Subject: A telepresence robot for our care homes

Hello,

We run care homes for older people. We need an armless robot on wheels that brings video calls to residents, keeps them company and lets them call for help with a lit button. We plan 50 a year. Our own workshop has ordinary hand tools and will service them. Price matters, but this is mid-priced equipment, not a toy.

It works indoors, on ramps up to 1:12 and over 10 mm door strips, which it may take at a run. It should travel at 0.5 m/s or more, run 5 hours on a charge, and recharge at a dock without help or from a cord. It must hold still on a ramp without power, and watch for people and stairs. Limits are 500 mm wide, 550 mm deep, 1,450 mm high and 32 kg.

Please use our 13.3 inch touch tablet (338 x 221 x 11 mm, 1.15 kg, four M4 threads on a 75 mm VESA square) and our depth camera (249 x 66 x 66 mm, just under 1 kg, 1/4-20 socket underneath). The middle of the screen belongs 750 to 1,000 mm above the floor, for people in chairs. Staff should be able to tilt it by hand, and it must stay put when touched.

We want a friendly head that turns at least 50 degrees each way and nods at least 12 degrees each way. Residents will lean on whatever is in reach: allow 200 N downward on screen, camera or head, without breakage or tipping. Fingers must not get trapped at the wheels or neck.

Staff need a stop button that ends all driving and head movement while a call goes on. Releasing it must not restart anything. The outside is wiped with a damp cloth every day.

Regards,
Technical services

The designer's answer:

**What the brief asks in numbers**

I budget 28 kg, or 275 N, with the centre of mass about 33 mm ahead of the central column and 393 mm up. Both are estimates until a robot is weighed.

- Ramp: 275 N x 0.083 = 23 N, or 0.86 N m at each of two 150 mm wheels.
- Energy: an estimated average of 65 W for 5 hours is 325 Wh.
- Leaning: 200 N on a corner of the screen is the worst tipping case.

**Standing up to a leaning resident**

1. *Two driven wheels and castors.* Omni wheels would let it move sideways, but a 20 mm roller that meets a 10 mm strip sideways meets it at its own axle height and cannot roll over. Two plain wheels also turn the robot on the spot.

2. *Axle behind the mass, castor far forward.* The axle lies 25 mm behind the column, 58 mm behind the mass. The front castor's stem is 224 mm ahead of the column, so the middle of its wheel pair stands at least 199 mm ahead. A leaning load swings the screen upright, with its glass 162 mm ahead, so a push on its middle cannot tip the robot on a level floor. At the castor's worst swivel a screen corner then lies 104 mm outside the line from castor to drive wheel: 200 N x 104 mm = 20.8 N m, against 275 N x 107 mm = 29.4 N m from the weight.

3. *A sprung rear castor.* It presses on the floor with about 45 N and lifts through 12 degrees, so the drive wheels keep their grip over a dip. Pulling away uphill at 0.5 m/s² asks (23 + 14) N x 0.393 m = 14.5 N m. The weight alone holds the front down with 16 N m, and the spring adds to that.

**A column inside, covers outside**

4. *One 40 x 40 mm slotted aluminium column, 890 mm long.* It stands on a 6.35 mm steel base plate and carries screen, camera and head. A load-bearing shell would save the column, but each service job would open the load path. The column's slots take plates at any height without machining.

5. *Thermoformed ABS covers, 3 mm thick.* The skirt is 655 mm tall. Fifty a year does not pay for injection moulds, and most printers would have to make such tall covers in sections. Skirt and torso each split at the sides, so the halves leave a male tool without undercuts. Rubber pads, squeezed from 3 to 2.5 mm, take up forming scatter. White ABS is coloured right through, so scratches from cleaning show little.

**Driving, holding and climbing**

6. *24 V gear motors, 71 to 1.* Current limits set 2.8 N m rated and 4.7 N m peak at each wheel. At 460 degrees a second the robot does 0.6 m/s. Each wheel's axle runs in two 12 x 28 x 8 mm ball bearings, so the gearbox is spared most of the weight.

7. *Spring-applied brakes.* 0.06 N m x 71 = 4.3 N m a wheel, against 0.86 on the ramp.

8. *Door strips.* On a 10 mm strip the drive wheels bear on its edge, √(75² - 65²) = 37.4 mm ahead of their axle. Once the rear castor lifts off they carry about 245 N there, which asks 9.2 N m of the pair's 9.4. That leaves hardly any reserve, so drive wheels and front castor both take strips at a run.

**A screen that tilts but does not drift**

9. *Two friction pivots.* Disc springs press each joint with 500 N. With friction of 0.2, each joint slips on its inner washer at a mean radius of 7.6 mm and at the springs' inner edges at 5.1 mm, so two pivots hold 500 x 0.2 x (7.6 + 5.1) mm x 2 = 2.5 N m. The tablet's own weight asks at most 11.3 N x 48 mm = 0.5 N m. A plain clamped screw would lose its setting as the nylon wears. A screw in an arc slot ends the 15 degree travel and takes a leaning load.

10. *A 4.76 mm aluminium arm* carries both pivots straight to the column through slots in the torso, so the cover carries none of it.

**A head that people will pull on**

11. *Servos beside the axes, with spur gears.* A head mounted directly on a servo would put 200 N x 97 mm = 19 N m on its small output bearing. Instead the pan shaft runs in two ball bearings, and the tilt shaft in two bushes in a steel yoke.

12. *Ratios.* Pan is 2 to 1: the servo's 270 degrees become 67.5 each way, and pins stop the head at 64. Tilt is 2.5 to 1. Even if the whole 1.5 kg of neck and head sat 50 mm off the tilt axis it would ask 0.74 N m, against 1.5 rated. Pan has little more than inertia to move, with 1.2 N m rated.

13. *Stops in the shells.* Ribs meet the yoke at 16 degrees, so a leaning hand pushes the head to its stop, and the ribs then carry the load past the tilt servo.

14. *Soft neck.* The top 26 mm of the neck are 2 mm rubber, whose upper 17 mm stand free and give way to a finger. The wheel arches stand at least 25 mm off the tyres. So does the base plate: the tyres begin 187 mm from the robot's middle, and beside them the plate ends at 162. At its full 175 mm it would leave a gap of 12 mm, which a finger fits into. The wheel centres have 28 mm holes that would let a finger in, so a 1.9 mm aluminium disc glued to each wheel closes them.

**Power, sensing and leads**

15. *25.6 V, 15 Ah lithium iron phosphate battery.* That is 384 Wh, and it lies low on the base plate. Hem contacts and a rear socket charge it through separate diodes, so neither makes the other live.

16. *Two relays in series for wheels and servos.* Each contact of the stop button opens one relay's coil circuit. Only a separate reset button restores them. Computer and tablet have their own supply, so a call goes on.

17. *Sensors.* A laser scanner, sonars, an obstacle sensor, floor sensors and a bumper switch watch the surroundings. Two more sensors look forward and down at 45 degrees for stairs.

18. *Leads.* Above the deck, power climbs behind the column on one side and data on the other. The head's leads pass through the 13 mm bore of the pan shaft.

**How the pieces are made**

- Plates, brackets, yoke, screen arm, holder and wheel discs: laser-cut and mostly bent; tabs carry the covers without separate brackets.
- Axles, housings, posts and the screen's pivot bushes: turned from bar.
- Gears: turned, then hobbed.
- Head shells: printed in resin for a smooth painted face.
- Cradle, headband and small holders: sintered nylon, which allows pockets and ducts without tooling.
- Waist band: printed in blue PETG.
- Bought: motors, wheels, castors, servos, battery, computer, converters, sensors, buttons and fasteners.

**Putting it together**

1. Build both drives; fit them, the castors and the charging contacts to the base plate, and glue the discs to the wheels.
2. Strap in the battery; add posts, column and the loaded deck.
3. Add waist plate, band, screen arm and shoulder plate.
4. Fit neck, yoke and head, then the collar.
5. Fit front torso, camera cradle and rear torso.
6. Hang the screen and screw both pivots home from outside.
7. Plug in and close the skirts.

For service, four bolts release each skirt half. The leads have slack for this.

**Check against the brief**

- Width 444 mm over the screw heads, depth 475 mm, or just under 500 with the front castor swung forward, height 1,294 mm: met.
- Mass 28 kg: met by estimate; to be weighed.
- Speed 0.6 m/s: met.
- 1:12 ramp, driving and holding: met, 0.86 N m a wheel against 2.8 and 4.3.
- 10 mm strips, taken at a run: to be tested.
- 5 hours: not shown. An average of 65 W would take 85% of the battery, but computer, tablet and depth camera are rated at 68 W together, before drives, brakes and converter losses. The battery allows 77 W; if the measured average is higher, it must be a larger one.
- Cord charging: provided for; to be tested. Dock charging: missed, as only the robot's side is designed; the dock's sprung contacts, its guides and how the robot finds it are still to be worked out.
- Tablet and camera fixings: met. Screen middle at 875 mm: met.
- Hand tilt that stays put: 2.5 N m by calculation; to be tested.
- Head 60 degrees each way in pan and 15 in tilt: met.
- 200 N without tipping: met on a level floor with the estimated mass centre; missed on a 1:12 ramp, where that load on the upper downhill corner of the screen tips with up to 37 N m and the weight resists with only 20. Two front castors, set well apart, must replace the single one, at a spacing still to be worked out for this corner; base plate, hem and dock parts will have to make room. The same load on the back of the head can tip a robot that faces uphill over backwards; the rear castor must stand farther back and lift less, and a sum must show that the drive wheels still keep to the floor at the foot of a ramp. Without breakage: to be tested, above all the resin head and the nylon cradle.
- Fingers: 25 mm round the tyres at the arches and the base plate, met; wheel centres closed by discs, met; missed at the front castor, whose wheels leave 43 mm to each dock guide when they trail and only 4 mm when they swing sideways, and less than 10 mm to the front hem when they swing forward, which can trap a finger; the neck is to be tested. The new castors, hem and dock parts must keep 25 mm between them at every swivel.
- Stop and separate reset, with calls kept alive: met by the planned circuit; to be tested on the finished board.
- Video calls, company and the lit call button: screen, webcam, microphones, speakers and the button with its lamp are in the model; the software behind them is still to be worked out and tested.
- People and stairs: stopping distance to be tested.
- Daily wiping: to be tested on the painted parts.
- Hand-tool service: met for covers and electronics, mostly with hex keys; a battery change is to be tested, as the deck and its front posts leave the straps little room to come off.
- 50 a year: met, with forming tools as the main tooling. Price: not costed.

Two more points stay open. The motor bridges may run hot at rated current, which is to be tested; if they do, they need a heat sink. The motor bracket has webs of only 2.75 mm between its bore and the gearbox screws, which the gearbox's own face dictates; their stress when a wheel hits a door strip must be worked out before release.

The model that follows does not yet have the dock or the changes I ask for under tipping and fingers. I will not release it for building until all of them are in.

design.py (build123d, millimetres) builds the pieces and their assembly, and ends with product, the parts list, where each made piece names the folder of its shop programs. Its other words: bodies: what moves as one, the first standing still; joins: how the copies of a body hold; joints: a tree, each at 0 in the pose drawn; stops: copies that meet at the end of a range; couples: gears, screws, belts and cables; rolls: how it runs on the floor; springs: their two ends; cables: drawn only; order: each copy with the way it comes from, and how far; show: about six seconds of the product at work; along: threaded on before the wire is fixed; bends: pressed aside as the other moves; yearly: how many are made in a year; spec: the ratings, loads, sizes and flows of such a product; drives: what moves each axis. Part 1 of 4:

FILE: design.py
"""Care and telepresence robot: two driven wheels under a thermoformed skirt, a chest screen, a depth camera and a ball head."""

import math
from bisect import bisect
from functools import cache

from build123d import *


# ---- Stock and standard parts
STEEL_T, ALU_T, HOLDER_T, PLATE_T = 2.28, 3.04, 1.9, 4.76  # stock sheets
PLATE_R = 7.2  # inner radius of bends in the thick aluminium
CLEAR = {3: 3.4, 4: 4.5, 5: 5.5, 6: 6.6, 8: 9, 10: 11}  # clearance holes
CAP_HEADS = {3: (5.5, 3, 2.5), 4: (7, 4, 3), 5: (8.5, 5, 4), 6: (10, 6, 5)}  # ISO 4762: head, its height, socket
BUTTON_HEADS = {3: (5.7, 1.65, 2), 4: (7.6, 2.2, 2.5), 5: (9.5, 2.75, 3), 6: (10.5, 3.3, 4), 8: (14, 4.4, 5)}  # ISO 7380
SUNK_HEADS = {3: (6.72, 2), 4: (8.96, 2.5), 6.35: (13, 4)}  # ISO 10642, and the cameras' 1/4-20 screw: head, socket
LOCK_NUTS = {4: (7, 3.2, 5), 6: (10, 5.2, 7), 8: (13, 6.8, 9.2), 10: (16, 8.4, 11.4)}  # ISO 10511: flats, hexagon, height
CLINCH = {4: (5.4, 7.9), 5: (6.4, 8.7)}  # clinch nuts: hole, body
INSERT_HOLE, TAPPING_HOLE = {3: 4, 4: 5}, {2.9: 2.2, 3.5: 2.7}
PITCH = {3: 0.5, 4: 0.7, 5: 0.8, 6: 1, 8: 1.25}
EDGE, SLIP, CUT_PLAY, SHAFT_BAR = 0.5, 0.02, 0.4, 7.938  # chamfer on turned edges, play of a slip fit and of a cut or bent one, 5/16 inch bright bar

# Blind threads: size, length of full thread, depth drilled
DECK_POST_THREAD, NECK_POST_THREAD, COLUMN_THREAD, AXLE_THREAD, TILT_THREAD = (6, 15, 21), (5, 12.5, 17.5), (8, 22, 28), (5, 12.5, 17.5), (4, 9, 12.5)

# ---- Skirt
WALL, SEAM = 3, 0.25
HEM_Z, WAIST_Z, WAIST_R = 55, 710, 137
# Rows: height, half width at the seam, the flanks' share of their spread at the hem in per cent, reach of the nose, reach of the tail
SKIRT = [(10, 219, 100, 265, 205), (130, 219, 100, 265, 205), (190, 216, 99, 264, 203), (270, 205, 87, 256, 194), (345, 187, 65, 238, 179), (432, 163, 36, 205, 159),
         (500, 149, 17, 172, 147), (560, 142, 7, 150, 141), (640, 138, 1, 138, 138), (700, 137, 0, 137, 137), (760, 137, 0, 137, 137)]
# Half plans at the hem, from the middle round to the seam: x, reach, bearing on the waist's circle, share in the nose
FRONT_PLAN = ((0, 265, 0, 1), (42, 265, 6, 1), (83, 260, 12, 1), (89, 226, 18, 0.6), (93, 192, 25, 0.1), (124, 180, 36, 0), (172, 157, 49, 0), (207, 137, 62, 0), (215, 75, 76, 0), (220, 0, 90, 0))
REAR_PLAN = ((0, 205, 0, 1), (38, 204, 10, 1), (75, 200, 20, 1), (110, 190, 30, 0.8), (142, 175, 40, 0.5), (170, 153, 50, 0.2), (192, 124, 60, 0), (208, 88, 70, 0), (217, 45, 80, 0), (220, 0, 90, 0))
HEM = [(0, 88), (56, 71), (74, 73), (90, 55), (99, 66), (148, 79), (157, 48)]  # half of the front hem: x, z
HEM_RADII = [90, 20, 14, 6, 18, 9]
ARCH_R, ARCH_Z = 107, 68  # wheel arches, a finger's room of 25 off the tyres
SLOT_LOW, SLOT_HIGH, SLOT_Y, SLOT_DRAFT = 231, 264, -196, 3  # scanner slot, at its back wall
SCANNER_WINDOW = (72, 32, 6)
SONAR_Z, SONAR_Y, SONAR_D, FUNNEL_D, FUNNEL_ANGLE = 301, -230, 19, 22, 29
GROOVE_W, GROOVE_TOP, GROOVE_END, TAIL_W = 36, 172, 41, 24  # width, length above the button, slope of its upper end, floor below the button
SOS_Y, SOS_Z, SOS_LEAN, SOS_DISC_D, SOS_DISC_H, SOS_FLARE, BUTTON_HOLE = -195.5, 428, 26.5, 82, 9, 45, 22.5
WINDOW_UP, WINDOW_SIZE, SENSOR_WINDOW = 144, (29, 45, 2), (22, 28, 6)  # dark pane in the groove, and the opening behind it
BUMPER_Z, BUMPER_H, BUMPER_T, BUMPER_END = 132, 10, 5, 2.8
TAPE_T, TAPE_HOLE = 1.5, 4  # tape switch under the bumper's rubber, and the way for its lead
CLIFF_X, CLIFF_Y, CLIFF_LEAN, CLIFF_HOLE, CLIFF_BACK = 42, -233, 45, 14, 10  # sensors over the scanner slot, which watch the floor from 200 ahead of the castor
REAR_SONAR_Z, CASTOR_NOTCH = 130, (90, 50, 20)
LOW_BOLT_Z, WAIST_BOLT_Z, BOLT_Y = 192, 665, 14
TORSO_BOLT_Z, PAD_T, PAD_FITTED, TORSO_PLUS = 935, 3, 2.5, 0.12  # the torso's wall forms up to that much over its size
SERVICE_Z, SERVICE_WINDOW = 262, (124, 42, 10)
VENT_Z, VENT_SLOT, VENT_PITCH, VENT_COUNT = 333, (8, 58), 16, 8

# ---- Band, torso and neck
BAND_TOP, BAND_SCREW_Z, SPIGOT_H = 785, 729, 10
DOME_Z, DOME_R, DOME_KNEE = 1000, 80, 45  # the shoulder's first arc: start, radius, sweep
NECK_R, NECK_LOW, NECK_TOP = 64, 1086, 1115
COLLAR_Z, COLLAR_T = 1089, 2  # above this the neck is a soft collar, which gives way to a finger under the chin
RING_LOW, RING_TOP, RING_PLAY, RING_LEGS = 1080, 1098, 0.3, [(s * 47, 0) for s in (-1, 1)]  # the ring that carries it
ARM_SLOT, ARM_SLOT_TURN, STOP_HOLE, RESET_HOLE = (18, 58, 6), 40, 44, 28  # the screen arm's slots are cut square to the wall
SPEAKER_Z, SPEAKER_TURN, SPEAKER_BOX, BAFFLE, GRILLE_D, GRILLE_PITCH = 832, 60, (64, 64, 62), 10, 6, 9  # shut boxes on the torso's wall, clear of the tablet
SPEAKER_W, SPEAKER_CUT, SPEAKER_HOLES = 52, 48, 42

# ---- Wheels and their drives; along the axle, sizes count from the gearbox's face
WHEEL_D, WHEEL_W, AXLE_Y, WHEEL_AT = 150, 32, 25, 35  # the axle lies well behind the centre of mass, so that the front castor stays down
WHEEL_DISC = (36, 120)  # bore, which leaves the hub's screw free, and diameter
MOTOR_X, MOTOR_D, MOTOR_L, GEARBOX_L, BRAKE_L, ENCODER_L = 152, 42, 67, 50, 14, 14
MOTOR_BOSS, MOTOR_PCD, MOTOR_SHAFT, MOTOR_SHAFT_L, MOTOR_SOCKET_AT = 25, 35, 10, 22, -124
BRACKET_R, BRACKET_W, BRACKET_FOOT, BRACKET_HOLES = 6, 90, 38, [(u, v) for u in (-14, -29) for v in (-32, 32)]
WHEEL_BEARING, BEARING_AT = (12, 28, 8), 28  # 6001
HOUSING_FLANGE, HOUSING_FLANGE_T, HOUSING_PCD, HOUSING_D, HOUSING_END = 62, 8, 52, 36, 48
HOUSING_SPIGOT, HEAD_POCKET = 2, (8, 4.5)  # the spigot shares the bracket's bore with the gearbox's boss; pockets for the gearbox's screws
SLEEVE_D, SLEEVE_AT, COLLAR_D, HUB_AT, HUB_L = 20, 4, 17, 44, 20
KEY_W, KEY_L, KEY_DEPTH, KEY_AT = 4, 16, 2.5, 54  # DIN 6885
MOTOR_KEY_W, MOTOR_KEY_DEPTH, MOTOR_KEYWAY, MOTOR_KEY_AT = 3, 1.8, 1.4, 12.5  # DIN 6885: width, depth in the shaft, depth in the axle, place

# ---- Castors: wheel, width over both, one wheel's width, height, trail, stem
FRONT_CASTOR, FRONT_CASTOR_Y, FRONT_CASTOR_TURN, STEM_HOLE = (75, 58, 18, 100, 25, 10), -224, 47, 10.2
REAR_CASTOR, REAR_CASTOR_Y = (50, 46, 14, 70, 19, 8), 150
PIVOT_Y, PIVOT_Z, PIVOT_D, ARM_W, ARM_L, ARM_LIFT = 72, 86, 8, 44, 97, 12
SPRING_Y, SPRING_D, SPRING_WIRE, SPRING_FREE, SPRING_COILS = 110, 18, 2.2, 37, 5
BUFFER_Y, BUFFER, STEM_WAY = 167, (16, 10), 14  # rubber that cushions the arm's end stop, and the hole that the castor's stem rises into
GUIDE_X, GUIDE_T, GUIDE_Y, GUIDE_L, GUIDE_LOW = 77, 10, -216, 30, 20  # set out to clear the castor's sweep by 4
CONTACT_X, CONTACT_Y, CONTACT_Z, CONTACT_D, CONTACT_T, BLOCK_W, BLOCK_L = 133, -158, 47, 17, 4, 28, 16

# ---- Frame
BASE_Z, BASE_T = FRONT_CASTOR[3], 6.35
BASE_TOP = BASE_Z + BASE_T
BASE_PLAN = [(60, -254), (82, -232), (83, -178), (156, -151), (175, -110), (175, -80), (162, -55), (162, AXLE_Y - 55), (MOTOR_X - 7, AXLE_Y - 55), (MOTOR_X - 7, AXLE_Y + 55), (162, AXLE_Y + 55), (162, 105), (120, 168), (60, 188)]  # 162 leaves a finger's room of 25 beside the tyres
POST_D, POST_L, POSTS = 15.875, 126, [(s * 128, y) for s in (-1, 1) for y in (-115, 92)]
DECK_Z = BASE_TOP + POST_L
DECK_TOP = DECK_Z + ALU_T
DECK_PLAN = [(20, -249), (20, -165), (100, -160), (168, -126), (186, -60), (186, 60), (148, 132), (78, 180)]
COLUMN, COLUMN_L, SLOT_LIP = 40, 890, 4.5  # 40 x 40 profile with 8 mm slots
ANGLE_W, ANGLE_L, ANGLE_HOLE = 36, 42, 28  # column brackets
WAIST_PLATE_Z, WAIST_PLATE_R, TAB_W = 692, 116, 22
SHOULDER_Z = BASE_TOP + COLUMN_L
SHOULDER_TOP = SHOULDER_Z + ALU_T
SHOULDER_PLAN = [(80, -54), (108, -40), (114, -30), (114, 30), (90, 80), (40, 114)]
GROMMET_HOLE, RISER_HOLES, DECK_HOLES = 20, [(-20, 56), (20, 56)], [(72, 96), (102, 96)]
BASE_WAYS = [(-115, -131), (115, -131), (-38, 76), (38, 76)]
TIE_BUNDLE, TIE_STRAP, TIE_HEAD = 12.4, (2.5, 1), (5, 4.7, 3.6)  # the risers hang on cable ties whose heads sit on the waist plate's grommets
BASE_WINDOWS = [(75, 118, 70, 48, 10), (66, -98, 56, 80, 10)]  # on each side: x, y, width, length, radius

# ---- Battery and electrics
BATTERY, BATTERY_Y, TRAY_W, STRAP_X, STRAP_W, STRAP_FOOT = (200, 135, 72), -98, 100, 55, 24, 24
BATTERY_Z = BASE_TOP + STEEL_T
COMPUTER, COMPUTER_X, COMPUTER_HOLES = (115, 112, 50), -122, (95, 90)
BOARD, BOARD_X, BOARD_HOLES, BOARD_T, BOARD_R, STANDOFF_L = (120, 150), 116, (110, 140), 1.6, 3, 10
CONVERTER, CONVERTER_Y, CONVERTER_X, CONVERTER_HOLES = (44, 52, 22), -118, 66, 62
GYRO_Y, AMPLIFIER_Y, SMALL_HOLES = -52, -60, 22
FLOOR_SENSORS = [(-152, -98), (152, -98), (-100, 158), (100, 158)]  # ahead of and behind each driven wheel
COMPUTER_PORTS, TERMINALS = [(x, z) for z in (14, 32) for x in (-30, -10, 10, 30)], [(k * 24, 40) for k in (-1, 0, 1)]  # the battery's: minus, two-pole charge port, plus
# Sockets on the controller board
SOCKETS = {"supply": (-40, 66), "left motor": (-10, 66), "right motor": (28, 66), "converters": (-53, 30), "servo converter": (53, 30), "charge port": (-54, 11), "cord": (-53, -6), "dock": (-53, -21),
           "stop": (54, 6), "eyes": (54, -11), "pan": (41, 10), "tilt": (41, 0), "floor 1": (54, -26), "floor 2": (54, -39), "floor 3": (54, -52), "floor 4": (43, -26), "sonar 1": (43, -39), "sonar 2": (43, -52),
           "gyroscope": (8, -58), "obstacle": (8, -69), "cliff 1": (24, -69), "cliff 2": (40, -69), "SOS": (-8, -69), "bumper": (-8, -58), "USB": (-28, -67)}
PANEL_Y, PANEL_LEAN, PANEL_W, PANEL_H, PANEL_FOOT, PANEL_ROW, PANEL_PITCH = 176, 13, 140, 134, 36, 28, 40
FAN_S, FAN_T, FAN_HOLES, FAN_BORE, FAN_X, FAN_UP = 60, 15, 50, 57, 34, 98
STOP_Y, STOP_Z, RESET_DROP, RESET_D = 128, 952, 44, 16
SCANNER_D, SCANNER_H, SCANNER_Y, SCANNER_HOLES = 56, 27, -231, [(-11, -7), (11, -7), (0, 13)]

# ---- Screen; its own sizes count from the middle of the glass
SCREEN, SCREEN_Y, SCREEN_Z, SCREEN_LEAN, DISPLAY = (338, 221, 11), -166, 875, 3, (286, 162)
SCREEN_RANGE, VESA = 15, 75
LATCH, TABLET_EYE, KEY_BAY = (22, 4), (151, 57, 4), (52, 88)  # in the bezel: width, height; x, z, diameter; in the right edge: z, length
HINGE, HINGE_X, HINGE_ARC, EAR_LIP, EAR_FLARE = (32, 85), 90, 28, 8, 25
PIVOT_WASHER, DISC_H, DISCS, BARREL_D, PIVOT_HOLE, PIVOT_FLANGE, PIVOT_BORE = (10.5, 20, 2), 1.1, 3, 10, 10.2, (16, 3), 5.2  # the barrel's length sets the disc springs to 500 N
CLIP_W, CLIP_PLAY, FOOT_X, FOOT_W, FOOT_PAD_T = 70, 0.6, 134, 26, 2
PLUGS_Z, PLUG_L, LEAD_D = (71, 62, 16), 18, 3.5
LEAD_SLOT, WEBCAM_LEAD = (-104, 905, 14, 26, 7), (-41, 1069, 8, 14, 4)  # in the torso: x, z, width, height, radius
ARM_Z, ARM_WEB_H, ARM_SCREWS = 908, 80, 46

# ---- Depth camera, cradle and webcam
CAMERA, CAMERA_Y, CAMERA_Z, CAMERA_FACE_H = (249, 66, 64), -142, 1000, 41
DRUM_Y, DRUM_Z, DRUM_R, DRUM_X, CAP_X = -105, 1032, 36, 137, 151
CRADLE_X, CRADLE_LOW, CRADLE_TOP, CRADLE_BACK = 127.5, 995, 1067.5, -70
CRADLE_SEAT, CRADLE_SCREW_X, CRADLE_SCREW_Z = -65, 68, 1026
PLUG_WINDOW, FAN_WINDOW, TAB_WINDOW = (-95, 1022, 28, 22, 4), (0, 1035, 100, 46, 6), (0, 1025, 100, 26, 6)  # behind the camera: x, z, width, height, radius
END_WINDOW, HUB_VENT, HUB_VENT_TURNS, CAP_SPIGOT = 56, (5.5, 24), (-100, -48, 4), 3  # the camera draws its air through the hubs, from behind and below
WEBCAM_Y, WEBCAM_Z, WEBCAM_H, WEBCAM_DEEP, LENS_X, LENS_D, WEBCAM_END, STAND_W = -126, 1100, 31, 28, -29, 40, 43, 48

# ---- Head; its own sizes count from the ball's centre
HEAD_Z, HEAD_R, FACE_Y, BROW_Z, BROW_LEAN = 1192, 97, -65, 40, 25
VISOR_X, VISOR_ARC, VISOR_BACK, VISOR_T = 59, (44, 62), 15, 1.5
EYE_X, EYE_SIZE, EYE_RIM, PUPIL_X, PUPIL_D, LENS_T = 25, (44, 28), 3.2, 20.5, 13, 3
HEADBAND_R, HEADBAND_T, HEADBAND_W, EAR_D, EAR_X, EAR_T = 98.5, 3, 22, 40, 97.3, 6
THROAT, HEAD_SCREWS = 24, [(x, z) for x in (-70, 70) for z in (-40, 40)]
EYE_BOARD, EYE_BOARD_Y, EYE_BOARD_HOLES, EYE_SOCKET = (104, 78), -48, (90, 68), (0, -32)

# ---- Pan and tilt
PAN_RANGE, TILT_RANGE = 64, 16  # the controller keeps the pan 4 degrees and the tilt 1 degree inside their stops
MODULE, PINION_TEETH, PAN_TEETH, TILT_TEETH, GEAR_W, BACKLASH = 1.5, 20, 40, 50, 8, 0.12
PAN_CENTRES, TILT_CENTRES = MODULE * (PINION_TEETH + PAN_TEETH) / 2, MODULE * (PINION_TEETH + TILT_TEETH) / 2
SERVO, SERVO_AXIS, SERVO_HOLES, SERVO_EAR_T, SERVO_UP, SPLINE_D, SPLINE_TOP, PINION_AT = (40.4, 20, 36.7), 10.1, (49.5, 10), 2.5, 10, 5.9, 15.4, 12.1
NECK_POST_D, NECK_POST_L, NECK_POSTS = 12.7, 50, [(x, y) for x in (-52, 52) for y in (-38, 38)]
NECK_PLATE_Z = SHOULDER_TOP + NECK_POST_L
NECK_BEARING, NECK_HOUSING_L, NECK_HOUSING_D, NECK_FLANGE, NECK_FLANGE_T, NECK_PCD = (20, 32, 7), 35, 38, 56, 5, 47  # 6804
PAN_BORE, PAN_SHOULDER, PAN_FLANGE, PAN_FLANGE_T, PAN_PCD, PAN_HUB, PAN_SET, PAN_FLAT = 13, 23.5, 37, 6, 29, 32, 6.5, 8
PAN_STOP_TURN, PAN_PIN, PAN_PIN_R, PAN_PIN_GAP = 225, (5, 20), 22.5, 1.1  # two spring pins in the pan wheel meet a nut under one of the neck housing's screws
HORN_D, HORN_T, HORN_TOP, HORN_PCD, SADDLE_HOLE = 20, 3, 17.1, 14, 3.2
YOKE_T, YOKE_Z, YOKE_Y, CHEEK_X, BUSH, CABLE_BUSH = 3.42, 1114, 21, 40, (8, 10, 5.5, 15), (10, 12, 9, 18)
TILT_HUB, TILT_FLATS, FLAT_DEPTH, TILT_SET_X, TILT_PIN, SADDLE_X, SADDLE_SCREW_X = 20, ((-82, -43), (68, 82)), 1, 46.5, 3, 66, 75
RIB_X, RIB_T = 20, 6  # the head's stop ribs

UP, DOWN, RIGHT, LEFT, BACK, FRONT = (0, 0, 1), (0, 0, -1), (1, 0, 0), (-1, 0, 0), (0, 1, 0), (0, -1, 0)
ON, UNDER = (Align.CENTER, Align.CENTER, Align.MIN), (Align.CENTER, Align.CENTER, Align.MAX)
SIDES = (-1, 1)


# ======== Shared geometry


def sin(angle):
    return math.sin(math.radians(angle))


def cos(angle):
    return math.cos(math.radians(angle))


def tan(angle):
    return math.tan(math.radians(angle))


def seat(origin, out, x_dir=None):
    """A place whose z points out of the face that a part sits on."""
    return Plane(origin, x_dir=x_dir, z_dir=out).location


def grid(width, length):
    return [(s * width / 2, t * length / 2) for s in SIDES for t in SIDES]


def bolt_circle(d):
    return [(d / 2 * cos(a), d / 2 * sin(a)) for a in (45, 135, 225, 315)]


def both_sides(half):
    return [*half, *[(-x, y) for x, y in reversed(half) if x]]


def outline(points, radius=0):
    """A flat shape through points, its corners rounded."""
    with BuildSketch() as flat:
        with BuildLine():
            Polyline(*points, close=True)
        make_face()
        if radius:
            fillet(flat.vertices(), radius)
    return flat.sketch


def bent(points, t, radius=None):
    """The section of sheet t thick whose middle runs through points."""
    with BuildSketch() as section:
        with BuildLine():
            FilletPolyline(*points, radius=(radius or t) + t / 2)
        trace(line_width=t)
    return section.sketch


def arc_slot(centre, radius, start, sweep, width):
    with BuildSketch() as slot:
        with BuildLine() as middle:
            CenterArc(centre, radius, start, sweep)
        SlotArc(middle.edge(), width)
    return slot.sketch


def drill(places, d, depth):
    """Holes from each place down its z, in the part being built."""
    with Locations(*places):
        Cylinder(d / 2, depth, align=UNDER, mode=Mode.SUBTRACT)


def pierce(points, d, top, t):
    drill([(x, y, top) for x, y in points], d, t)


def countersink(places, d, depth):
    head = SUNK_HEADS[d][0]
    drill(places, CLEAR.get(d, CLEAR[6]), depth)
    with Locations(*places):
        Cone(d / 2, head / 2, (head - d) / 2, align=UNDER, mode=Mode.SUBTRACT)


def blind_holes(places, d, thread, depth, core=None):
    """Blind threads or reamed holes, with the drill's hole and point beyond them."""
    core = core or round(d - PITCH[d] + 0.01, 1)
    for place in places:
        add(turned([(0, 0), (d, 0), (d, -thread), (core, -thread), (core, -depth), (0, -depth - core / 2 / tan(59))]).moved(place), mode=Mode.SUBTRACT)


def turned(points):
    """The solid of a profile of (diameter, z) about z."""
    with BuildPart() as body:
        revolve(Plane.XZ * outline([(d / 2, z) for d, z in points]), Axis.Z)
    return body.part


def broken(start, steps, inside=False):
    """A turned contour from z = start through steps of (diameter, end), with a chamfer on each edge that stands out."""
    way, points = -1 if inside else 1, []
    for k, (d, end) in enumerate(steps):
        rises = k == 0 or (d - steps[k - 1][0]) * way > 0
        falls = k == len(steps) - 1 or (d - steps[k + 1][0]) * way > 0
        points += [(d - way * 2 * EDGE, start), (d, start + EDGE)] if rises else [(d, start)]
        points += [(d, end - EDGE), (d - way * 2 * EDGE, end)] if falls else [(d, end)]
        start = end
    return points


def lathe_body(outside, inside=None):
    return turned([*outside, *(reversed(inside) if inside else [(0, outside[-1][1]), (0, outside[0][1])])])


def teeth(count):
    """The outline of an involute spur gear of 20 degrees, a tooth on +x."""
    pitch = MODULE * count / 2
    base, root, tip = pitch * cos(20), pitch - 1.25 * MODULE, pitch + MODULE
    roll = lambda r: math.degrees(math.sqrt(r * r / base**2 - 1) - math.acos(base / r))
    half = lambda r: 90 / count - math.degrees(BACKLASH / 2 / pitch) + roll(pitch) - roll(max(r, base))
    at = lambda r, a: (r * cos(a), r * sin(a))
    radii = [max(base, root) + (tip - max(base, root)) * k / 5 for k in range(6)]
    with BuildSketch() as gear:
        with BuildLine():
            for middle in [360 * k / count for k in range(count)]:
                for s in SIDES:
                    Spline(*[at(r, middle + s * half(r)) for r in radii])
                    if root < base:
                        Line(at(root, middle + s * half(root)), at(base, middle + s * half(base)))
                CenterArc((0, 0), tip, middle - half(tip), 2 * half(tip))
                CenterArc((0, 0), root, middle + half(root), 360 / count - 2 * half(root))
        make_face()
    return gear.sketch


def tab(face, plate_z, width, root, beyond=12):
    """A tab bent from an aluminium plate so that its outer side lies at the place face; root: how far its foot reaches in."""
    face = Plane(face)
    out = Vector(face.z_dir.X, face.z_dir.Y).normalized()
    side = Plane(face.origin - face.z_dir * ALU_T / 2, x_dir=out, z_dir=out.cross(Vector(UP)))
    rise, lean = plate_z + ALU_T / 2 - side.origin.Z, -face.z_dir.Z / face.z_dir.dot(out)
    end = -math.copysign(beyond, rise)
    with BuildPart() as lug:
        extrude(side * bent([(lean * rise - root, rise), (lean * rise, rise), (lean * end, end)], ALU_T), width / 2, both=True)
        fillet(lug.edges().filter_by(lambda e: abs(e.length - ALU_T) < 0.01 and abs(e.center().Z - side.origin.Z - end) < 0.5), 4)
    return lug.part


# ======== The skirt's surface


def row_at(z):
    """The skirt's row at height z, on curves that pass through the rows and never overshoot them."""
    rates = [[(v - u) / (b[0] - a[0]) for u, v in zip(a, b)] for a, b in zip(SKIRT, SKIRT[1:])]
    slopes = [rates[0], *([2 * p * q / (p + q) if p * q > 0 else 0 for p, q in zip(a, b)] for a, b in zip(rates, rates[1:])), rates[-1]]
    k = min(max(bisect([r[0] for r in SKIRT], z) - 1, 0), len(SKIRT) - 2)
    h = SKIRT[k + 1][0] - SKIRT[k][0]
    t = (z - SKIRT[k][0]) / h
    return [(1 + 2 * t) * (1 - t) ** 2 * a + t * (1 - t) ** 2 * h * p + t * t * (3 - 2 * t) * b + t * t * (t - 1) * h * q for a, b, p, q in zip(SKIRT[k], SKIRT[k + 1], slopes[k], slopes[k + 1])]


@cache
def corners(plan, z):
    """The plan's corners at height z: they spread from the waist's circle to the hem. Each half faces -y."""
    _, half, flank, nose, tail = row_at(z)
    middle = ((nose if plan is FRONT_PLAN else tail) - WAIST_R) / (plan[0][1] - WAIST_R)
    bearings, points = [-plan[1][2], *[p[2] for p in plan], 180 - plan[-2][2]], []
    for k, (x, y, bearing, share) in enumerate(plan):
        r = 3 * WAIST_R / (1 + 2 * cos((bearings[k + 2] - bearings[k]) / 2) ** 0.5)
        ahead = share * middle + (1 - share) * flank / 100
        aside = (half - WAIST_R) / (SKIRT[0][1] - WAIST_R) if bearing > 45 else ahead
        points.append(Vector(r * sin(bearing) * (1 - aside) + x * aside, -r * cos(bearing) * (1 - ahead) - y * ahead, z))
    points[-1] = Vector((3 * half - points[-2].X) / 2, 0, z)
    return [Vector(-points[1].X, points[1].Y, z), *points, Vector(points[-2].X, -points[-2].Y, z)]


def on_skirt(plan, z, u):
    """A point of the smooth curve that the corners guide; u counts them from the middle, negative to the left."""
    p = corners(plan, z)
    k = min(int(abs(u)), len(p) - 4)
    t = abs(u) - k
    q = (p[k] * (1 - t) ** 3 + p[k + 1] * (3 * t**3 - 6 * t * t + 4) + p[k + 2] * (-3 * t**3 + 3 * t * t + 3 * t + 1) + p[k + 3] * t**3) / 6
    return Vector(math.copysign(q.X, u), q.Y, z)


def skirt_normal(plan, z, u):
    return (on_skirt(plan, z, u + 0.01) - on_skirt(plan, z, u - 0.01)).cross(on_skirt(plan, z + 1, u) - on_skirt(plan, z - 1, u)).normalized()


def under_skirt(plan, z, u, depth):
    """The point at the same height that lies depth under the surface."""
    n = skirt_normal(plan, z, u)
    return on_skirt(plan, z, u) - Vector(n.X, n.Y) * depth / (1 - n.Z**2)


@cache
def skirt_body(plan, depth):
    """Half of the skirt as a solid, depth under its surface; it runs on past hem, waist and seam."""
    reach, low, high, count = len(plan) - 0.5, SKIRT[0][0], SKIRT[-1][0], 28
    us = [k / 2 - reach for k in range(int(4 * reach) + 1)]
    sections = []
    for z in [low + (high - low) * k / (count - 1) for k in range(count)]:
        points = [under_skirt(plan, z, u, depth) for u in us]
        sections.append(Wire([Edge.make_spline(points, parameters=us), Edge.make_line(points[-1], points[0])]))
    return Solid.make_loft(sections)


def skirt_bolts(plan, z):
    """The places of a half's left and right bolt at height z, on its outside."""
    low, high = len(plan) - 2, len(plan) - 1
    for _ in range(30):
        u = (low + high) / 2
        low, high = (u, high) if on_skirt(plan, z, u).Y < -BOLT_Y else (low, u)
    return [seat(on_skirt(plan, z, s * u), skirt_normal(plan, z, s * u)) for s in SIDES]


def lip(part, low, high, across):
    """The edges in which a recess meets the curved surface."""
    return [e for e in part.edges() if e.geom_type == GeomType.BSPLINE and (box := e.bounding_box()).min.Z > low and box.max.Z < high and max(-box.min.X, box.max.X) < across]


def keep_front(low, high):
    """Trims the part being built to one shell's height and to its side of the seam."""
    with Locations((0, -SEAM, low)):
        Box(600, 400, high - low, align=(Align.CENTER, Align.MAX, Align.MIN), mode=Mode.INTERSECT)


# ======== Places

REAR = Rot(0, 0, 180)
HEAD = Pos(0, 0, HEAD_Z)
SOS = seat((0, SOS_Y, SOS_Z), (0, -cos(SOS_LEAN), sin(SOS_LEAN)), RIGHT)
WINDOW = SOS * Pos(0, WINDOW_UP, 0)
SONAR = seat((0, SONAR_Y + WALL, SONAR_Z), FRONT, RIGHT)
REAR_SONAR = seat(under_skirt(REAR_PLAN, REAR_SONAR_Z, 0, WALL + 0.1), FRONT, RIGHT)
BUMPER_LEAD = seat(on_skirt(FRONT_PLAN, BUMPER_Z, 0), FRONT)
LEDGES = [Pos(s * CLIFF_X, CLIFF_Y, SLOT_HIGH + WALL + (SLOT_Y + WALL - CLIFF_Y) * tan(SLOT_DRAFT)) * Rot(-SLOT_DRAFT, 0, 0) for s in SIDES]  # on top of the scanner slot's roof
WEDGE_FACE = Rot(SLOT_DRAFT - CLIFF_LEAN, 0, 0) * Pos(0, 0, CLIFF_BACK)
CLIFFS = [p * WEDGE_FACE for p in LEDGES]
GLASS = Pos(0, SCREEN_Y, SCREEN_Z) * Rot(-SCREEN_LEAN, 0, 0)
HINGE_AT, HINGE_STOP_AT = (GLASS * Pos(0, *HINGE)).position, (GLASS * Pos(0, HINGE[0], HINGE[1] - HINGE_ARC)).position
DRIVES = [seat((s * MOTOR_X, AXLE_Y, WHEEL_D / 2), (s, 0, 0), DOWN) for s in SIDES]
FRONT_SWIVEL = Pos(0, FRONT_CASTOR_Y, BASE_Z) * Rot(0, 0, FRONT_CASTOR_TURN)
REAR_SWIVEL = Pos(0, REAR_CASTOR_Y, REAR_CASTOR[3]) * Rot(0, 0, 90)
PANEL = seat((0, PANEL_Y, DECK_TOP), (0, cos(PANEL_LEAN), sin(PANEL_LEAN)), LEFT)
SWITCH, FUSE, SOCKET = [PANEL * Pos(k * PANEL_PITCH, PANEL_ROW, 0) for k in (-1, 0, 1)]
FANS = [PANEL * Pos(s * FAN_X, FAN_UP, -STEEL_T) * Rot(0, 180, 0) for s in SIDES]
STOP = seat((0, STOP_Y, STOP_Z), BACK, LEFT)
RESET = STOP * Pos(0, -RESET_DROP, 0)
SPEAKER_BOXES = [Rot(0, 0, s * SPEAKER_TURN) * seat((0, WALL - WAIST_R, SPEAKER_Z), FRONT, RIGHT) for s in SIDES]
SPEAKERS = [p * Pos(0, 0, -BAFFLE) for p in SPEAKER_BOXES]
GRILLE = [p * Pos(GRILLE_PITCH * (u + v / 2), GRILLE_PITCH * v * sin(60), WALL) for p in SPEAKER_BOXES for u in range(-2, 3) for v in range(-2, 3) if abs(u + v) < 3]
PAN_SERVO = seat((0, PAN_CENTRES, NECK_PLATE_Z), DOWN, RIGHT)
TILT_SERVO = seat((CHEEK_X, 0, HEAD_Z - TILT_CENTRES), RIGHT, FRONT)
TILT_AXIS = seat((0, 0, HEAD_Z), RIGHT, FRONT)
EYE_BOARD_AT = HEAD * seat((0, EYE_BOARD_Y + BOARD_T, 0), FRONT, RIGHT)
BOARD_AT = Pos(BOARD_X, 0, DECK_TOP + STANDOFF_L)
TORSO_BOLTS = [seat((x, -BOLT_Y, TORSO_BOLT_Z), (x, -BOLT_Y, 0)) for x in [s * math.sqrt(WAIST_R**2 - BOLT_Y**2) for s in SIDES]]
BAND_SCREWS = [seat((0, s * WAIST_R, BAND_SCREW_Z), (0, s, 0)) for s in SIDES]
# Shell bolts, the front ones first: low and high on the skirt, then on the torso
SHELL_BOLTS = [*[p for z in (LOW_BOLT_Z, WAIST_BOLT_Z) for p in (*skirt_bolts(FRONT_PLAN, z), *[REAR * q for q in skirt_bolts(REAR_PLAN, z)])], *TORSO_BOLTS, *[REAR * p for p in TORSO_BOLTS]]
SHELL_WASHERS = [*SHELL_BOLTS[:8], *[p * Pos(0, 0, TORSO_PLUS) for p in SHELL_BOLTS[8:]]]
TABS = [p * Pos(0, 0, -WALL - PAD_FITTED) for p in (*SHELL_BOLTS, *BAND_SCREWS)]
ANGLES = [Pos(0, 0, z) * Rot(0, 0, turn) * Pos(COLUMN / 2, 0, 0) for z in (DECK_Z, WAIST_PLATE_Z, SHOULDER_Z) for turn in (180, 0)]
ANGLE_HOLES = [(s * (COLUMN / 2 + ANGLE_HOLE), y) for s in SIDES for y in (-9, 9)]
SERVO_SCREWS = [(SERVO_AXIS - SERVO[0] / 2 + x, y) for x, y in grid(*SERVO_HOLES)]
FOOT_HOLES = [(s * (MOTOR_X + u), AXLE_Y + v) for s in SIDES for u, v in BRACKET_HOLES]
STRAP_HOLES = [(s * STRAP_X, BATTERY_Y + t * (BATTERY[1] / 2 + STRAP_FOOT - 7)) for s in SIDES for t in SIDES]
TRAY_HOLES = [(s * TRAY_W / 4, BATTERY_Y) for s in SIDES]
GUIDE_HOLES = [(s * GUIDE_X, GUIDE_Y + y) for s in SIDES for y in (-7, 8)]
BLOCK_HOLES = [(s * CONTACT_X + x, CONTACT_Y + BLOCK_L - 5) for s in SIDES for x in (-7, 7)]
HANGER_HOLES = [(s * 7.5, PIVOT_Y) for s in SIDES]
FLOOR_SENSOR_HOLES = [(x + s * SMALL_HOLES / 2, y) for x, y in FLOOR_SENSORS for s in SIDES]
COMPUTER_FEET = [(COMPUTER_X + x, y) for x, y in grid(*COMPUTER_HOLES)]
BOARD_FEET = [(BOARD_X + x, y) for x, y in grid(*BOARD_HOLES)]
CONVERTER_FEET = [(k * CONVERTER_X, CONVERTER_Y + s * CONVERTER_HOLES / 2) for k in (-1, 0, 1) for s in SIDES]
GYRO_FEET, AMPLIFIER_FEET = [[(s * SMALL_HOLES / 2, y) for s in SIDES] for y in (GYRO_Y, AMPLIFIER_Y)]
SCANNER_FEET = [(x, SCANNER_Y + y) for x, y in SCANNER_HOLES]
PANEL_FEET = [(k * 50, PANEL_Y - PANEL_FOOT + 11) for k in (-1, 0, 1)]
CRADLE_SCREWS = [seat((s * CRADLE_SCREW_X, CRADLE_SEAT + ALU_T, CRADLE_SCREW_Z + z), BACK) for s in SIDES for z in (-10, 10)]
ARM_BOLTS = [seat((0, -COLUMN / 2 - PLATE_T, ARM_Z + s * ARM_SCREWS / 2), FRONT, DOWN) for s in SIDES]
CAMERA_SCREW = seat((0, CAMERA_Y + CAMERA[1] / 2, CRADLE_LOW), DOWN)
WEBCAM_SCREWS = [seat((x, WEBCAM_Y + WEBCAM_DEEP + 4, WEBCAM_Z), BACK) for x in (-8, 14)]
VESA_SCREWS = [seat((x, SCREEN[2] + HOLDER_T, z), BACK) for x, z in grid(VESA, VESA)]


# ======== Shells and what they carry


@cache
def front_skirt_form(depth):
    """The front skirt's solid with its recesses, depth under the surface."""
    with BuildPart() as form:
        add(skirt_body(FRONT_PLAN, depth))
        # Funnel for the sonar
        floor, flare = FUNNEL_D + 2 * depth * tan(45 - FUNNEL_ANGLE / 2), 2 * 45 * tan(FUNNEL_ANGLE)
        with Locations(seat((0, SONAR_Y + depth, SONAR_Z), FRONT)):
            Cone(floor / 2, (floor + flare) / 2, 45, align=ON, mode=Mode.SUBTRACT)
        fillet(lip(form.part, SLOT_HIGH, SONAR_Z + 35, 40), WALL + 2 - depth)
        # Slot for the scanner
        back, low, high, draft = SLOT_Y + depth, SLOT_LOW - depth, SLOT_HIGH + depth, 100 * tan(SLOT_DRAFT)
        extrude(Plane.YZ * outline([(back, low), (back, high), (back - 100, high + draft), (back - 100, low - draft)], 2 + depth), 110, both=True, mode=Mode.SUBTRACT)
        fillet(lip(form.part, SLOT_LOW - 15, SLOT_HIGH + 9, 110), WALL + 1.5 - depth)
        # Groove; its floor is the button's plane and runs out above the funnel
        top = GROOVE_TOP + depth * tan((SOS_LEAN + GROOVE_END) / 2)
        along = Plane(SOS * Plane.YZ.location)
        with BuildPart(mode=Mode.SUBTRACT) as groove:
            extrude(along * outline([(-28, -depth), (top, -depth), (top + 60 / tan(SOS_LEAN + GROOVE_END), 60 - depth), (-28, 60)]), GROOVE_W / 2 + depth, both=True)
            fillet(groove.edges().filter_by(lambda e: along.to_local_coords(e.center()).X > 0 and along.to_local_coords(e.center()).Y < 40), 3.4 + depth)
        fillet([e for e in lip(form.part, SONAR_Z + 28, WAIST_Z, GROOVE_W) if e.center().Z > SOS_Z], WALL + 1.5 - depth)
        tail = TAIL_W / 2 + depth * tan(18)
        extrude(Plane(SOS * Plane.XZ.location) * outline(both_sides([(tail, -depth), (tail + 40, 40 * tan(36) - depth)]), 5 + depth), 108, dir=-Plane(SOS).y_dir, mode=Mode.SUBTRACT)
        # Dish for the SOS disc
        floor = SOS_DISC_D / 2 + 0.5 + depth * tan(45 - SOS_FLARE / 2)
        with Locations(SOS * Pos(0, 0, -depth)):
            Cone(floor, floor + 30 * tan(SOS_FLARE), 30, align=ON, mode=Mode.SUBTRACT)
    return form.part


def hem_line():
    """The front hem, from right to left."""
    with BuildLine() as hem:
        FilletPolyline(*both_sides(HEM[::-1]), radius=[*HEM_RADII[::-1], *HEM_RADII[1:]])
    return hem.line


def wheel_arches(y):
    extrude(Plane.YZ * opening(y, 0, 2 * ARCH_R, 2 * (ARCH_Z + ARCH_R), ARCH_R), 250, both=True, mode=Mode.SUBTRACT)


def opening(x, z, width, height, radius):
    """A rounded opening as seen from the front."""
    with BuildSketch() as flat:
        with Locations((x, z)):
            if 2 * radius < min(width, height):
                RectangleRounded(width, height, radius)
            elif width == height:
                Circle(radius)
            else:
                SlotOverall(max(width, height), min(width, height), rotation=90 * (height > width))
    return flat.sketch


def cut_openings(openings, back=0):
    for sizes in openings:
        extrude(Plane.XZ.offset(-back) * opening(*sizes), 300, dir=FRONT, mode=Mode.SUBTRACT)


FRONT_SKIRT_OPENINGS = [(0, (SLOT_LOW + SLOT_HIGH) / 2, *SCANNER_WINDOW), (0, WINDOW.position.Z, *SENSOR_WINDOW)]
REAR_SKIRT_OPENINGS = [(0, HEM_Z, *CASTOR_NOTCH), (0, SERVICE_Z, *SERVICE_WINDOW), *[((k - (VENT_COUNT - 1) / 2) * VENT_PITCH, VENT_Z, *VENT_SLOT, VENT_SLOT[0] / 2) for k in range(VENT_COUNT)]]
FRONT_TORSO_OPENINGS, ARM_OPENING = [LEAD_SLOT, WEBCAM_LEAD], (0, HINGE_AT.Z - 14, *ARM_SLOT)
REAR_TORSO_OPENINGS = [(0, z, d, d, d / 2) for z, d in ((STOP_Z, STOP_HOLE), (STOP_Z - RESET_DROP, RESET_HOLE))]
CRADLE_NOTCH = (CRADLE_LOW - 1, CRADLE_TOP + 1, CRADLE_BACK + 1)


def make_front_skirt():
    with BuildPart() as skirt:
        add(front_skirt_form(0))
        keep_front(HEM_Z, WAIST_Z)
        add(front_skirt_form(WALL), mode=Mode.SUBTRACT)
        with BuildSketch(Plane.XZ):
            with BuildLine():
                add(hem_line())
                Line(HEM[-1], (-HEM[-1][0], HEM[-1][1]))
            make_face()
        extrude(amount=300, mode=Mode.SUBTRACT)
        wheel_arches(AXLE_Y)
        cut_openings(FRONT_SKIRT_OPENINGS)
        drill([SONAR * Pos(0, 0, 2 * WALL)], SONAR_D + 0.5, 3 * WALL)
        drill([SOS * Pos(0, 0, WALL)], BUTTON_HOLE, 3 * WALL)
        drill([BUMPER_LEAD * Pos(0, 0, WALL)], TAPE_HOLE, 3 * WALL)
        drill(CLIFFS, CLIFF_HOLE, CLIFF_BACK + CLIFF_HOLE)
        drill([p * Pos(0, 0, WALL) for z in (LOW_BOLT_Z, WAIST_BOLT_Z) for p in skirt_bolts(FRONT_PLAN, z)], CLEAR[6], 3 * WALL)
    return skirt.part


def make_rear_skirt():
    with BuildPart() as skirt:
        add(skirt_body(REAR_PLAN, 0))
        keep_front(HEM_Z, WAIST_Z)
        add(skirt_body(REAR_PLAN, WALL), mode=Mode.SUBTRACT)
        wheel_arches(-AXLE_Y)
        cut_openings(REAR_SKIRT_OPENINGS)
        drill([REAR_SONAR * Pos(0, 0, 2 * WALL)], SONAR_D + 0.5, 3 * WALL)
        drill([p * Pos(0, 0, WALL) for z in (LOW_BOLT_Z, WAIST_BOLT_Z) for p in skirt_bolts(REAR_PLAN, z)], CLEAR[6], 3 * WALL)
    return skirt.part


def torso_form(depth):
    """Trunk, shoulders and neck as a solid, depth under the surface; it runs on past both ends."""
    low, high, r = BAND_TOP - 15, NECK_TOP + 15, DOME_R - depth
    knee = Vector(WAIST_R - DOME_R + DOME_R * cos(DOME_KNEE), DOME_Z + DOME_R * sin(DOME_KNEE))
    inward, chord = Vector(-cos(DOME_KNEE), -sin(DOME_KNEE)), Vector(NECK_R, NECK_LOW) - knee
    crown = chord.length**2 / (2 * chord.dot(inward))
    centre = knee + inward * crown
    root = (NECK_R - depth, centre.Y + math.sqrt((crown - depth) ** 2 - (NECK_R - depth - centre.X) ** 2))
    with BuildPart() as form:
        with BuildSketch(Plane.XZ) as profile:
            with BuildLine():
                Polyline(root, (NECK_R - depth, high), (0, high), (0, low), (WAIST_R - depth, low), (WAIST_R - depth, DOME_Z))
                CenterArc((WAIST_R - DOME_R, DOME_Z), r, 0, DOME_KNEE)
                RadiusArc(knee + inward * depth, root, depth - crown)
            make_face()
            fillet(profile.vertices().sort_by_distance(root)[0], 2 + depth)
        revolve(axis=Axis.Z, revolution_arc=-180)
    return form.part


def torso_half():
    with BuildPart() as half:
        add(torso_form(0))
        keep_front(BAND_TOP + SEAM, COLLAR_Z)
        add(torso_form(WALL), mode=Mode.SUBTRACT)
        drill([p * Pos(0, 0, WALL) for p in TORSO_BOLTS], CLEAR[6], 3 * WALL)
    return half.part


def make_front_torso():
    low, high, back = CRADLE_NOTCH
    with BuildPart() as torso:
        add(torso_half())
        with Locations((0, back, low)):
            Box(3 * WAIST_R, WAIST_R, high - low, align=(Align.CENTER, Align.MAX, Align.MIN), mode=Mode.SUBTRACT)
        cut_openings(FRONT_TORSO_OPENINGS)
        for s in SIDES:
            extrude(Rot(0, 0, s * ARM_SLOT_TURN) * (Plane.XZ * opening(*ARM_OPENING)), WAIST_R + WALL, dir=(s * sin(ARM_SLOT_TURN), -cos(ARM_SLOT_TURN), 0), mode=Mode.SUBTRACT)
        drill(GRILLE, GRILLE_D, 3 * WALL)
    return torso.part


def make_rear_torso():
    with BuildPart() as torso:
        add(torso_half())
        cut_openings(REAR_TORSO_OPENINGS)
    return torso.part


def make_speaker_box():
    """Its rim is sealed to the inside of the torso at z = 0."""
    width, height, deep = SPEAKER_BOX
    inner, screws = opening(0, 0, width - 2 * WALL, height - 2 * WALL, 4), [(x, y, -BAFFLE) for x, y in grid(SPEAKER_HOLES, SPEAKER_HOLES)]
    with BuildPart() as box:
        extrude(opening(0, 0, width, height, 4 + WALL), deep, dir=DOWN)
        with Locations(seat((0, 0, WALL - WAIST_R), BACK)):
            Cylinder(WAIST_R - WALL, height, mode=Mode.INTERSECT)
        extrude(inner, BAFFLE, dir=DOWN, mode=Mode.SUBTRACT)
        extrude(Plane.XY.offset(-BAFFLE - WALL) * inner, deep - BAFFLE - 2 * WALL, dir=DOWN, mode=Mode.SUBTRACT)
        with Locations(*screws):
            Cylinder(4, 11, align=UNDER)
        drill(screws, TAPPING_HOLE[2.9], 9)
        pierce([(0, 0)], SPEAKER_CUT, -BAFFLE, WALL)
        pierce([(0, 0)], 2.6, WALL - deep, WALL)  # the lead fills it
    return box.part


def make_collar_ring():
    """Centred on the neck housing, it centres both torso halves and the collar on the head."""
    bore, pilot, band, foot = NECK_HOUSING_D + CUT_PLAY, 2 * (NECK_R - WALL - RING_PLAY), 2 * (NECK_R - COLLAR_T), NECK_PLATE_Z + PLATE_T
    step, floor = COLLAR_Z + RING_PLAY, RING_LOW + WALL
    with BuildPart() as ring:
        add(turned([(bore + 2, RING_LOW), (pilot, RING_LOW), (pilot, step), (band, step), (band, RING_TOP), (pilot - 5, RING_TOP), (pilot - 5, floor), (bore, floor), (bore, RING_LOW + 1)]))
        with Locations(*[(x, y, foot) for x, y in RING_LEGS]):
            Cylinder(5.5, floor - foot, align=ON)
        pierce(RING_LEGS, CLEAR[4], floor, floor - foot)
    return ring.part


COLLAR_H, COLLAR_WRAP = NECK_TOP - COLLAR_Z - RING_PLAY, 359.8


def make_neck_collar():
    """A strip wrapped round the ring; its ends meet at +x."""
    with BuildPart() as collar:
        with BuildSketch(Plane.XZ):
            with Locations((NECK_R, 0)):
                Rectangle(COLLAR_T, COLLAR_H, align=(Align.MAX, Align.MIN))
        revolve(axis=Axis.Z, revolution_arc=COLLAR_WRAP)
    return collar.part


def make_waist_band():
    out, low = 2 * WAIST_R, WAIST_Z + SEAM + 0.15
    bore, spigot = out - 2 * WALL, out - 2 * WALL - 0.8
    with BuildPart() as band:
        add(turned([(bore, low), (out, low), (out, BAND_TOP - 0.2), (spigot, BAND_TOP - 0.2), (spigot, BAND_TOP + SPIGOT_H - 1), (spigot - 2, BAND_TOP + SPIGOT_H),
                    (spigot - 5, BAND_TOP + SPIGOT_H), (spigot - 5, BAND_TOP - 4), (bore, BAND_TOP - 9)]))
        drill([p * Pos(0, 0, 1) for p in BAND_SCREWS], CLEAR[5], 2 * WALL)
    return band.part


def make_sos_disc():
    with BuildPart() as disc:
        add(turned([(BUTTON_HOLE, 0), (SOS_DISC_D - 4, 0), (SOS_DISC_D, 2), (SOS_DISC_D, SOS_DISC_H), (SOS_DISC_D - 7, SOS_DISC_H), (SOS_DISC_D - 16, WALL + 1), (BUTTON_HOLE, WALL + 1)]))
        fillet(disc.edges().group_by(Axis.Z)[-1], 1.5)
    return disc.part


def make_groove_window():
    with BuildPart() as pane:
        extrude(opening(0, 0, *WINDOW_SIZE[:2], 1), WINDOW_SIZE[2])
    return pane.part


def nose_strip(start, end):
    """A layer of the bumper, from start to end off the nose."""
    us = [BUMPER_END * k / 12 for k in range(-12, 13)]
    inner, outer = [[under_skirt(FRONT_PLAN, BUMPER_Z, u, 0.1 - off) - Vector(0, 0, BUMPER_Z) for u in us] for off in (start, end)]
    with BuildPart() as strip:
        with BuildSketch():
            with BuildLine():
                for side in (inner, outer):
                    for k in range(0, len(us) - 1, 2):
                        ThreePointArc(*side[k : k + 3])
                for k in (0, -1):
                    ThreePointArc(inner[k], (inner[k] + outer[k]) / 2 + Vector(0, (end - start) / 2), outer[k])
            make_face()
        extrude(amount=BUMPER_H)
    return strip.part


def make_bumper():
    return nose_strip(TAPE_T, BUMPER_T)


def make_bumper_switch():
    return nose_strip(0, TAPE_T)


def make_sensor_wedge():
    """Aims a cliff sensor through the scanner slot's roof, which is at z = 0."""
    with BuildPart() as wedge:
        extrude(Plane(WEDGE_FACE) * opening(0, 0, SMALL_HOLES + 10, CLIFF_HOLE + 4, 3), 2 * CLIFF_BACK, dir=-Plane(WEDGE_FACE).z_dir)
        split(bisect_by=Plane.XY, keep=Keep.TOP)
        drill([WEDGE_FACE], CLIFF_HOLE, 2 * CLIFF_BACK)
        drill([WEDGE_FACE * Pos(s * SMALL_HOLES / 2, 0, 0) for s in SIDES], TAPPING_HOLE[2.9], 7.5)
    return wedge.part


def make_shell_pad():
    with BuildPart() as pad:
        with BuildSketch():
            Circle(9)
            Circle(3, mode=Mode.SUBTRACT)
        extrude(amount=PAD_T)
    return pad.part

# ======== Cradle


def make_cradle():
    pocket_back, lug_y = CAMERA_Y + CAMERA[1] + 1, WEBCAM_Y + WEBCAM_DEEP
    with BuildPart() as cradle:
        with BuildSketch(Plane.YZ) as section:
            Polygon((CAMERA_Y + 12, CRADLE_LOW), (CRADLE_BACK, CRADLE_LOW), (CRADLE_BACK, CRADLE_TOP), (CAMERA_Y + 2, CRADLE_TOP), (CAMERA_Y + 2, CAMERA_Z + 12), align=None)
            fillet(section.vertices(), 2.5)
        extrude(amount=CRADLE_X, both=True)
        # Hubs for the end caps
        with Locations(seat((0, DRUM_Y, DRUM_Z), RIGHT)):
            Cylinder(DRUM_R, 2 * DRUM_X - 0.6)
        with Locations((0, CRADLE_BACK, DRUM_Z)):
            Box(2 * CRADLE_X, 5, 2 * DRUM_R, align=(Align.CENTER, Align.MIN, Align.CENTER), mode=Mode.SUBTRACT)
        drill([seat((s * DRUM_X, DRUM_Y, DRUM_Z), (s, 0, 0)) for s in SIDES], 2 * (DRUM_R - WALL), DRUM_X - CRADLE_X)
        # Pocket for the depth camera, and its screw
        with Locations((0, pocket_back, CAMERA_Z)):
            Box(CAMERA[0] + 1, 90, CAMERA[2] + 0.5, align=(Align.CENTER, Align.MAX, Align.MIN), mode=Mode.SUBTRACT)
        countersink([CAMERA_SCREW], 6.35, 6)
        # Ways for its plugs and its air
        cut_openings([PLUG_WINDOW, FAN_WINDOW])
        drill([seat((CRADLE_X, DRUM_Y, DRUM_Z), RIGHT)], END_WINDOW, 2 * CRADLE_X)
        with Locations(*[Pos(s * (CRADLE_X + 0.5 + HUB_VENT[0] / 2), DRUM_Y, DRUM_Z) * Rot(turn, 0, 0) * Pos(0, DRUM_R - WALL, 0) for s in SIDES for turn in HUB_VENT_TURNS]):
            Box(HUB_VENT[0], 3 * WALL, HUB_VENT[1], mode=Mode.SUBTRACT)
        # Bosses for the inserts
        with Locations(*[p * Pos(0, 0, -ALU_T) for p in CRADLE_SCREWS]):
            Cylinder(6, CRADLE_SEAT - CRADLE_BACK + 1, align=UNDER)
        drill([p * Pos(0, 0, -ALU_T) for p in CRADLE_SCREWS], INSERT_HOLE[4], 8)
        # Stand for the webcam
        rest = WEBCAM_Z - WEBCAM_H / 2
        stand = [(WEBCAM_Y + 2, CRADLE_TOP - 1), (WEBCAM_Y + 8, rest - 5), (WEBCAM_Y + 8, rest), (lug_y, rest), (lug_y, WEBCAM_Z + 8), (lug_y + 4, WEBCAM_Z + 8), (lug_y + 4, rest - 4), (lug_y - 6, CRADLE_TOP + 3), (lug_y - 6, CRADLE_TOP - 1)]
        extrude(Plane.YZ * outline(stand), STAND_W / 2, both=True)
        drill([seat((LENS_X, lug_y, WEBCAM_Z), BACK)], LENS_D + 1, WEBCAM_DEEP)
        drill(WEBCAM_SCREWS, CLEAR[3], 4)
    return cradle.part


def make_end_cap():
    height, bore = CAP_X - DRUM_X, DRUM_R - WALL - 0.15
    with BuildPart() as cap:
        with BuildSketch(Plane.XZ):
            with BuildLine():
                Polyline((DRUM_R - 1, 4), (DRUM_R, 2.5), (DRUM_R, 0), (bore, 0), (bore, 0.7 - CAP_SPIGOT), (bore - 0.7, -CAP_SPIGOT), (bore - 2, -CAP_SPIGOT), (bore - 2, 3.5))
                TangentArc((0, height), (DRUM_R - 1, 4), tangent=RIGHT)
                TangentArc((0, height - 2.5), (bore - 2, 3.5), tangent=RIGHT)
                Line((0, height), (0, height - 2.5))
            make_face()
        revolve(axis=Axis.Z)
    return cap.part


# ======== Head


@cache
def head_form(depth):
    """The ball with its flat face and sloping brow, depth under the surface."""
    brow = Vector(0, -cos(BROW_LEAN), sin(BROW_LEAN))
    with BuildPart() as form:
        Sphere(HEAD_R - depth, rotation=(0, 0, 90))
        split(bisect_by=Plane((0, FACE_Y + depth, 0), z_dir=FRONT), keep=Keep.BOTTOM)
        split(bisect_by=Plane(Vector(0, FACE_Y, BROW_Z) - brow * depth, z_dir=brow), keep=Keep.BOTTOM)
    return form.part


def visor_zone(inset):
    side, middle = VISOR_ARC
    x = VISOR_X - inset
    with BuildPart() as zone:
        with BuildSketch(Plane.XZ):
            with BuildLine():
                ThreePointArc((-x, side + 1.7 * inset), (0, middle + inset), (x, side + 1.7 * inset))
                Polyline((x, side + 1.7 * inset), (x, 2 * HEAD_R), (-x, 2 * HEAD_R), (-x, side + 1.7 * inset))
            make_face()
        extrude(amount=HEAD_R)
        split(bisect_by=Plane((0, -inset, 0), z_dir=(0, -cos(VISOR_BACK), -sin(VISOR_BACK))), keep=Keep.TOP)
    return zone.part


def eyes(inset):
    """The outline of both eyes; each is an oval of four arcs."""
    a, b = EYE_SIZE
    tip = 0.72 * b
    brow = ((a - tip) ** 2 + b * b - tip * tip) / (2 * (b - tip))
    turn = math.degrees(math.atan2(brow - b, a - tip))
    with BuildSketch() as flat:
        with BuildLine():
            CenterArc((a - tip, 0), tip - inset, -turn, 2 * turn)
            CenterArc((tip - a, 0), tip - inset, 180 - turn, 2 * turn)
            CenterArc((0, b - brow), brow - inset, turn, 180 - 2 * turn)
            CenterArc((0, brow - b), brow - inset, 180 + turn, 180 - 2 * turn)
        make_face()
    return Pos(-EYE_X, 0) * flat.sketch + Pos(EYE_X, 0) * flat.sketch


def inside_head(solid):
    """A boss, cut off in the middle of the head's wall."""
    return solid & head_form(WALL / 2)


def head_openings():
    """The throat for the pan shaft and the holes for the tilt shaft."""
    Cone(HEAD_R * tan(THROAT), 0, HEAD_R, align=UNDER, mode=Mode.SUBTRACT)
    with Locations(seat((0, 0, 0), RIGHT)):
        Cylinder(BUSH[0] / 2 + 0.05, 3 * HEAD_R, mode=Mode.SUBTRACT)


def stop_ribs(s):
    """Two ribs in the front (-1) or rear (1) shell, which meet the yoke's edge at the end of the tilt and take a hand's weight off the servo."""
    top = YOKE_Z + YOKE_T + 1.5 - HEAD_Z
    side = outline([(s * YOKE_Y, top), (s * YOKE_Y, -HEAD_R), (s * HEAD_R, top)])
    for x in (-RIB_X, RIB_X):
        add(inside_head(Rot(s * TILT_RANGE, 0, 0) * Solid.extrude(Plane.YZ.offset(x - RIB_T / 2) * side.face(), Vector(RIB_T, 0, 0))))


def make_face_shell():
    posts = [seat((x, EYE_BOARD_Y, z), BACK) for x, z in grid(*EYE_BOARD_HOLES)]
    bosses = [seat((x, 0, z), BACK) for x, z in HEAD_SCREWS]
    with BuildPart() as face:
        add(head_form(0))
        add(head_form(WALL), mode=Mode.SUBTRACT)
        split(bisect_by=Plane.XZ, keep=Keep.TOP)
        # Lip that enters the rear shell
        with Locations(seat((0, 0, 0), BACK)):
            add(turned([(2 * HEAD_R - 10, -5), (2 * HEAD_R - 4, -5), (2 * HEAD_R - 4, -1), (2 * HEAD_R - 6.6, -1), (2 * HEAD_R - 6.6, 3), (2 * HEAD_R - 10, 3)]))
        with Locations(*[(s * HEAD_R, 0, 0) for s in SIDES]):
            Box(20, 10, 22, align=(Align.CENTER, Align.MIN, Align.CENTER), mode=Mode.SUBTRACT)
        # The lip is left off beside the tilt pinion
        add(Solid.make_box(32, 12, 40, Plane((CHEEK_X + PINION_AT - 10, -6, -TILT_CENTRES - 36))) & head_form(WALL), mode=Mode.SUBTRACT)
        stop_ribs(-1)
        # Bosses and the eye board's posts
        for x, z in HEAD_SCREWS:
            with BuildSketch(mode=Mode.PRIVATE) as lug:
                SlotCenterPoint((1.2 * x, 1.2 * z), (x, z), 9)
            add(inside_head(Solid.extrude(Plane.XZ * lug.face(), Vector(0, -HEAD_R, 0))))
        with Locations(*posts):
            Cylinder(4, EYE_BOARD_Y - FACE_Y - WALL / 2, align=UNDER)
        drill([*bosses, *posts], INSERT_HOLE[3], 8)
        head_openings()
        add(visor_zone(0) - head_form(VISOR_T), mode=Mode.SUBTRACT)
        add(visor_zone(6), mode=Mode.SUBTRACT)
        extrude(Plane.XZ.offset(-FACE_Y - 2 * WALL) * eyes(0.9), 3 * WALL, dir=FRONT, mode=Mode.SUBTRACT)
    return face.part


def make_rear_head_shell():
    tubes = [seat((x, 0, z), FRONT) for x, z in HEAD_SCREWS]
    with BuildPart() as back:
        with BuildSketch():
            Circle(HEAD_R)
            Circle(HEAD_R - WALL, mode=Mode.SUBTRACT)
            split(bisect_by=Plane.XZ, keep=Keep.BOTTOM)
            split(bisect_by=Plane.YZ)
        revolve(axis=Axis.Y)
        for place in tubes:
            add(inside_head(place * Solid.make_cylinder(5.5, HEAD_R, Plane.XY.offset(-HEAD_R))))
        drill(tubes, CLEAR[3], 5)
        drill([p * Pos(0, 0, -4) for p in tubes], 7.4, HEAD_R)
        # Saddles that the tilt shaft is screwed to
        for s in SIDES:
            add(inside_head(Solid.make_box(HEAD_R - SADDLE_X, 16, 14, Plane((min(s * SADDLE_X, s * HEAD_R), 0, -7)))))
        stop_ribs(1)
        head_openings()
        drill([seat((s * SADDLE_SCREW_X, 0, 0), FRONT) for s in SIDES], INSERT_HOLE[3], 12)
    return back.part
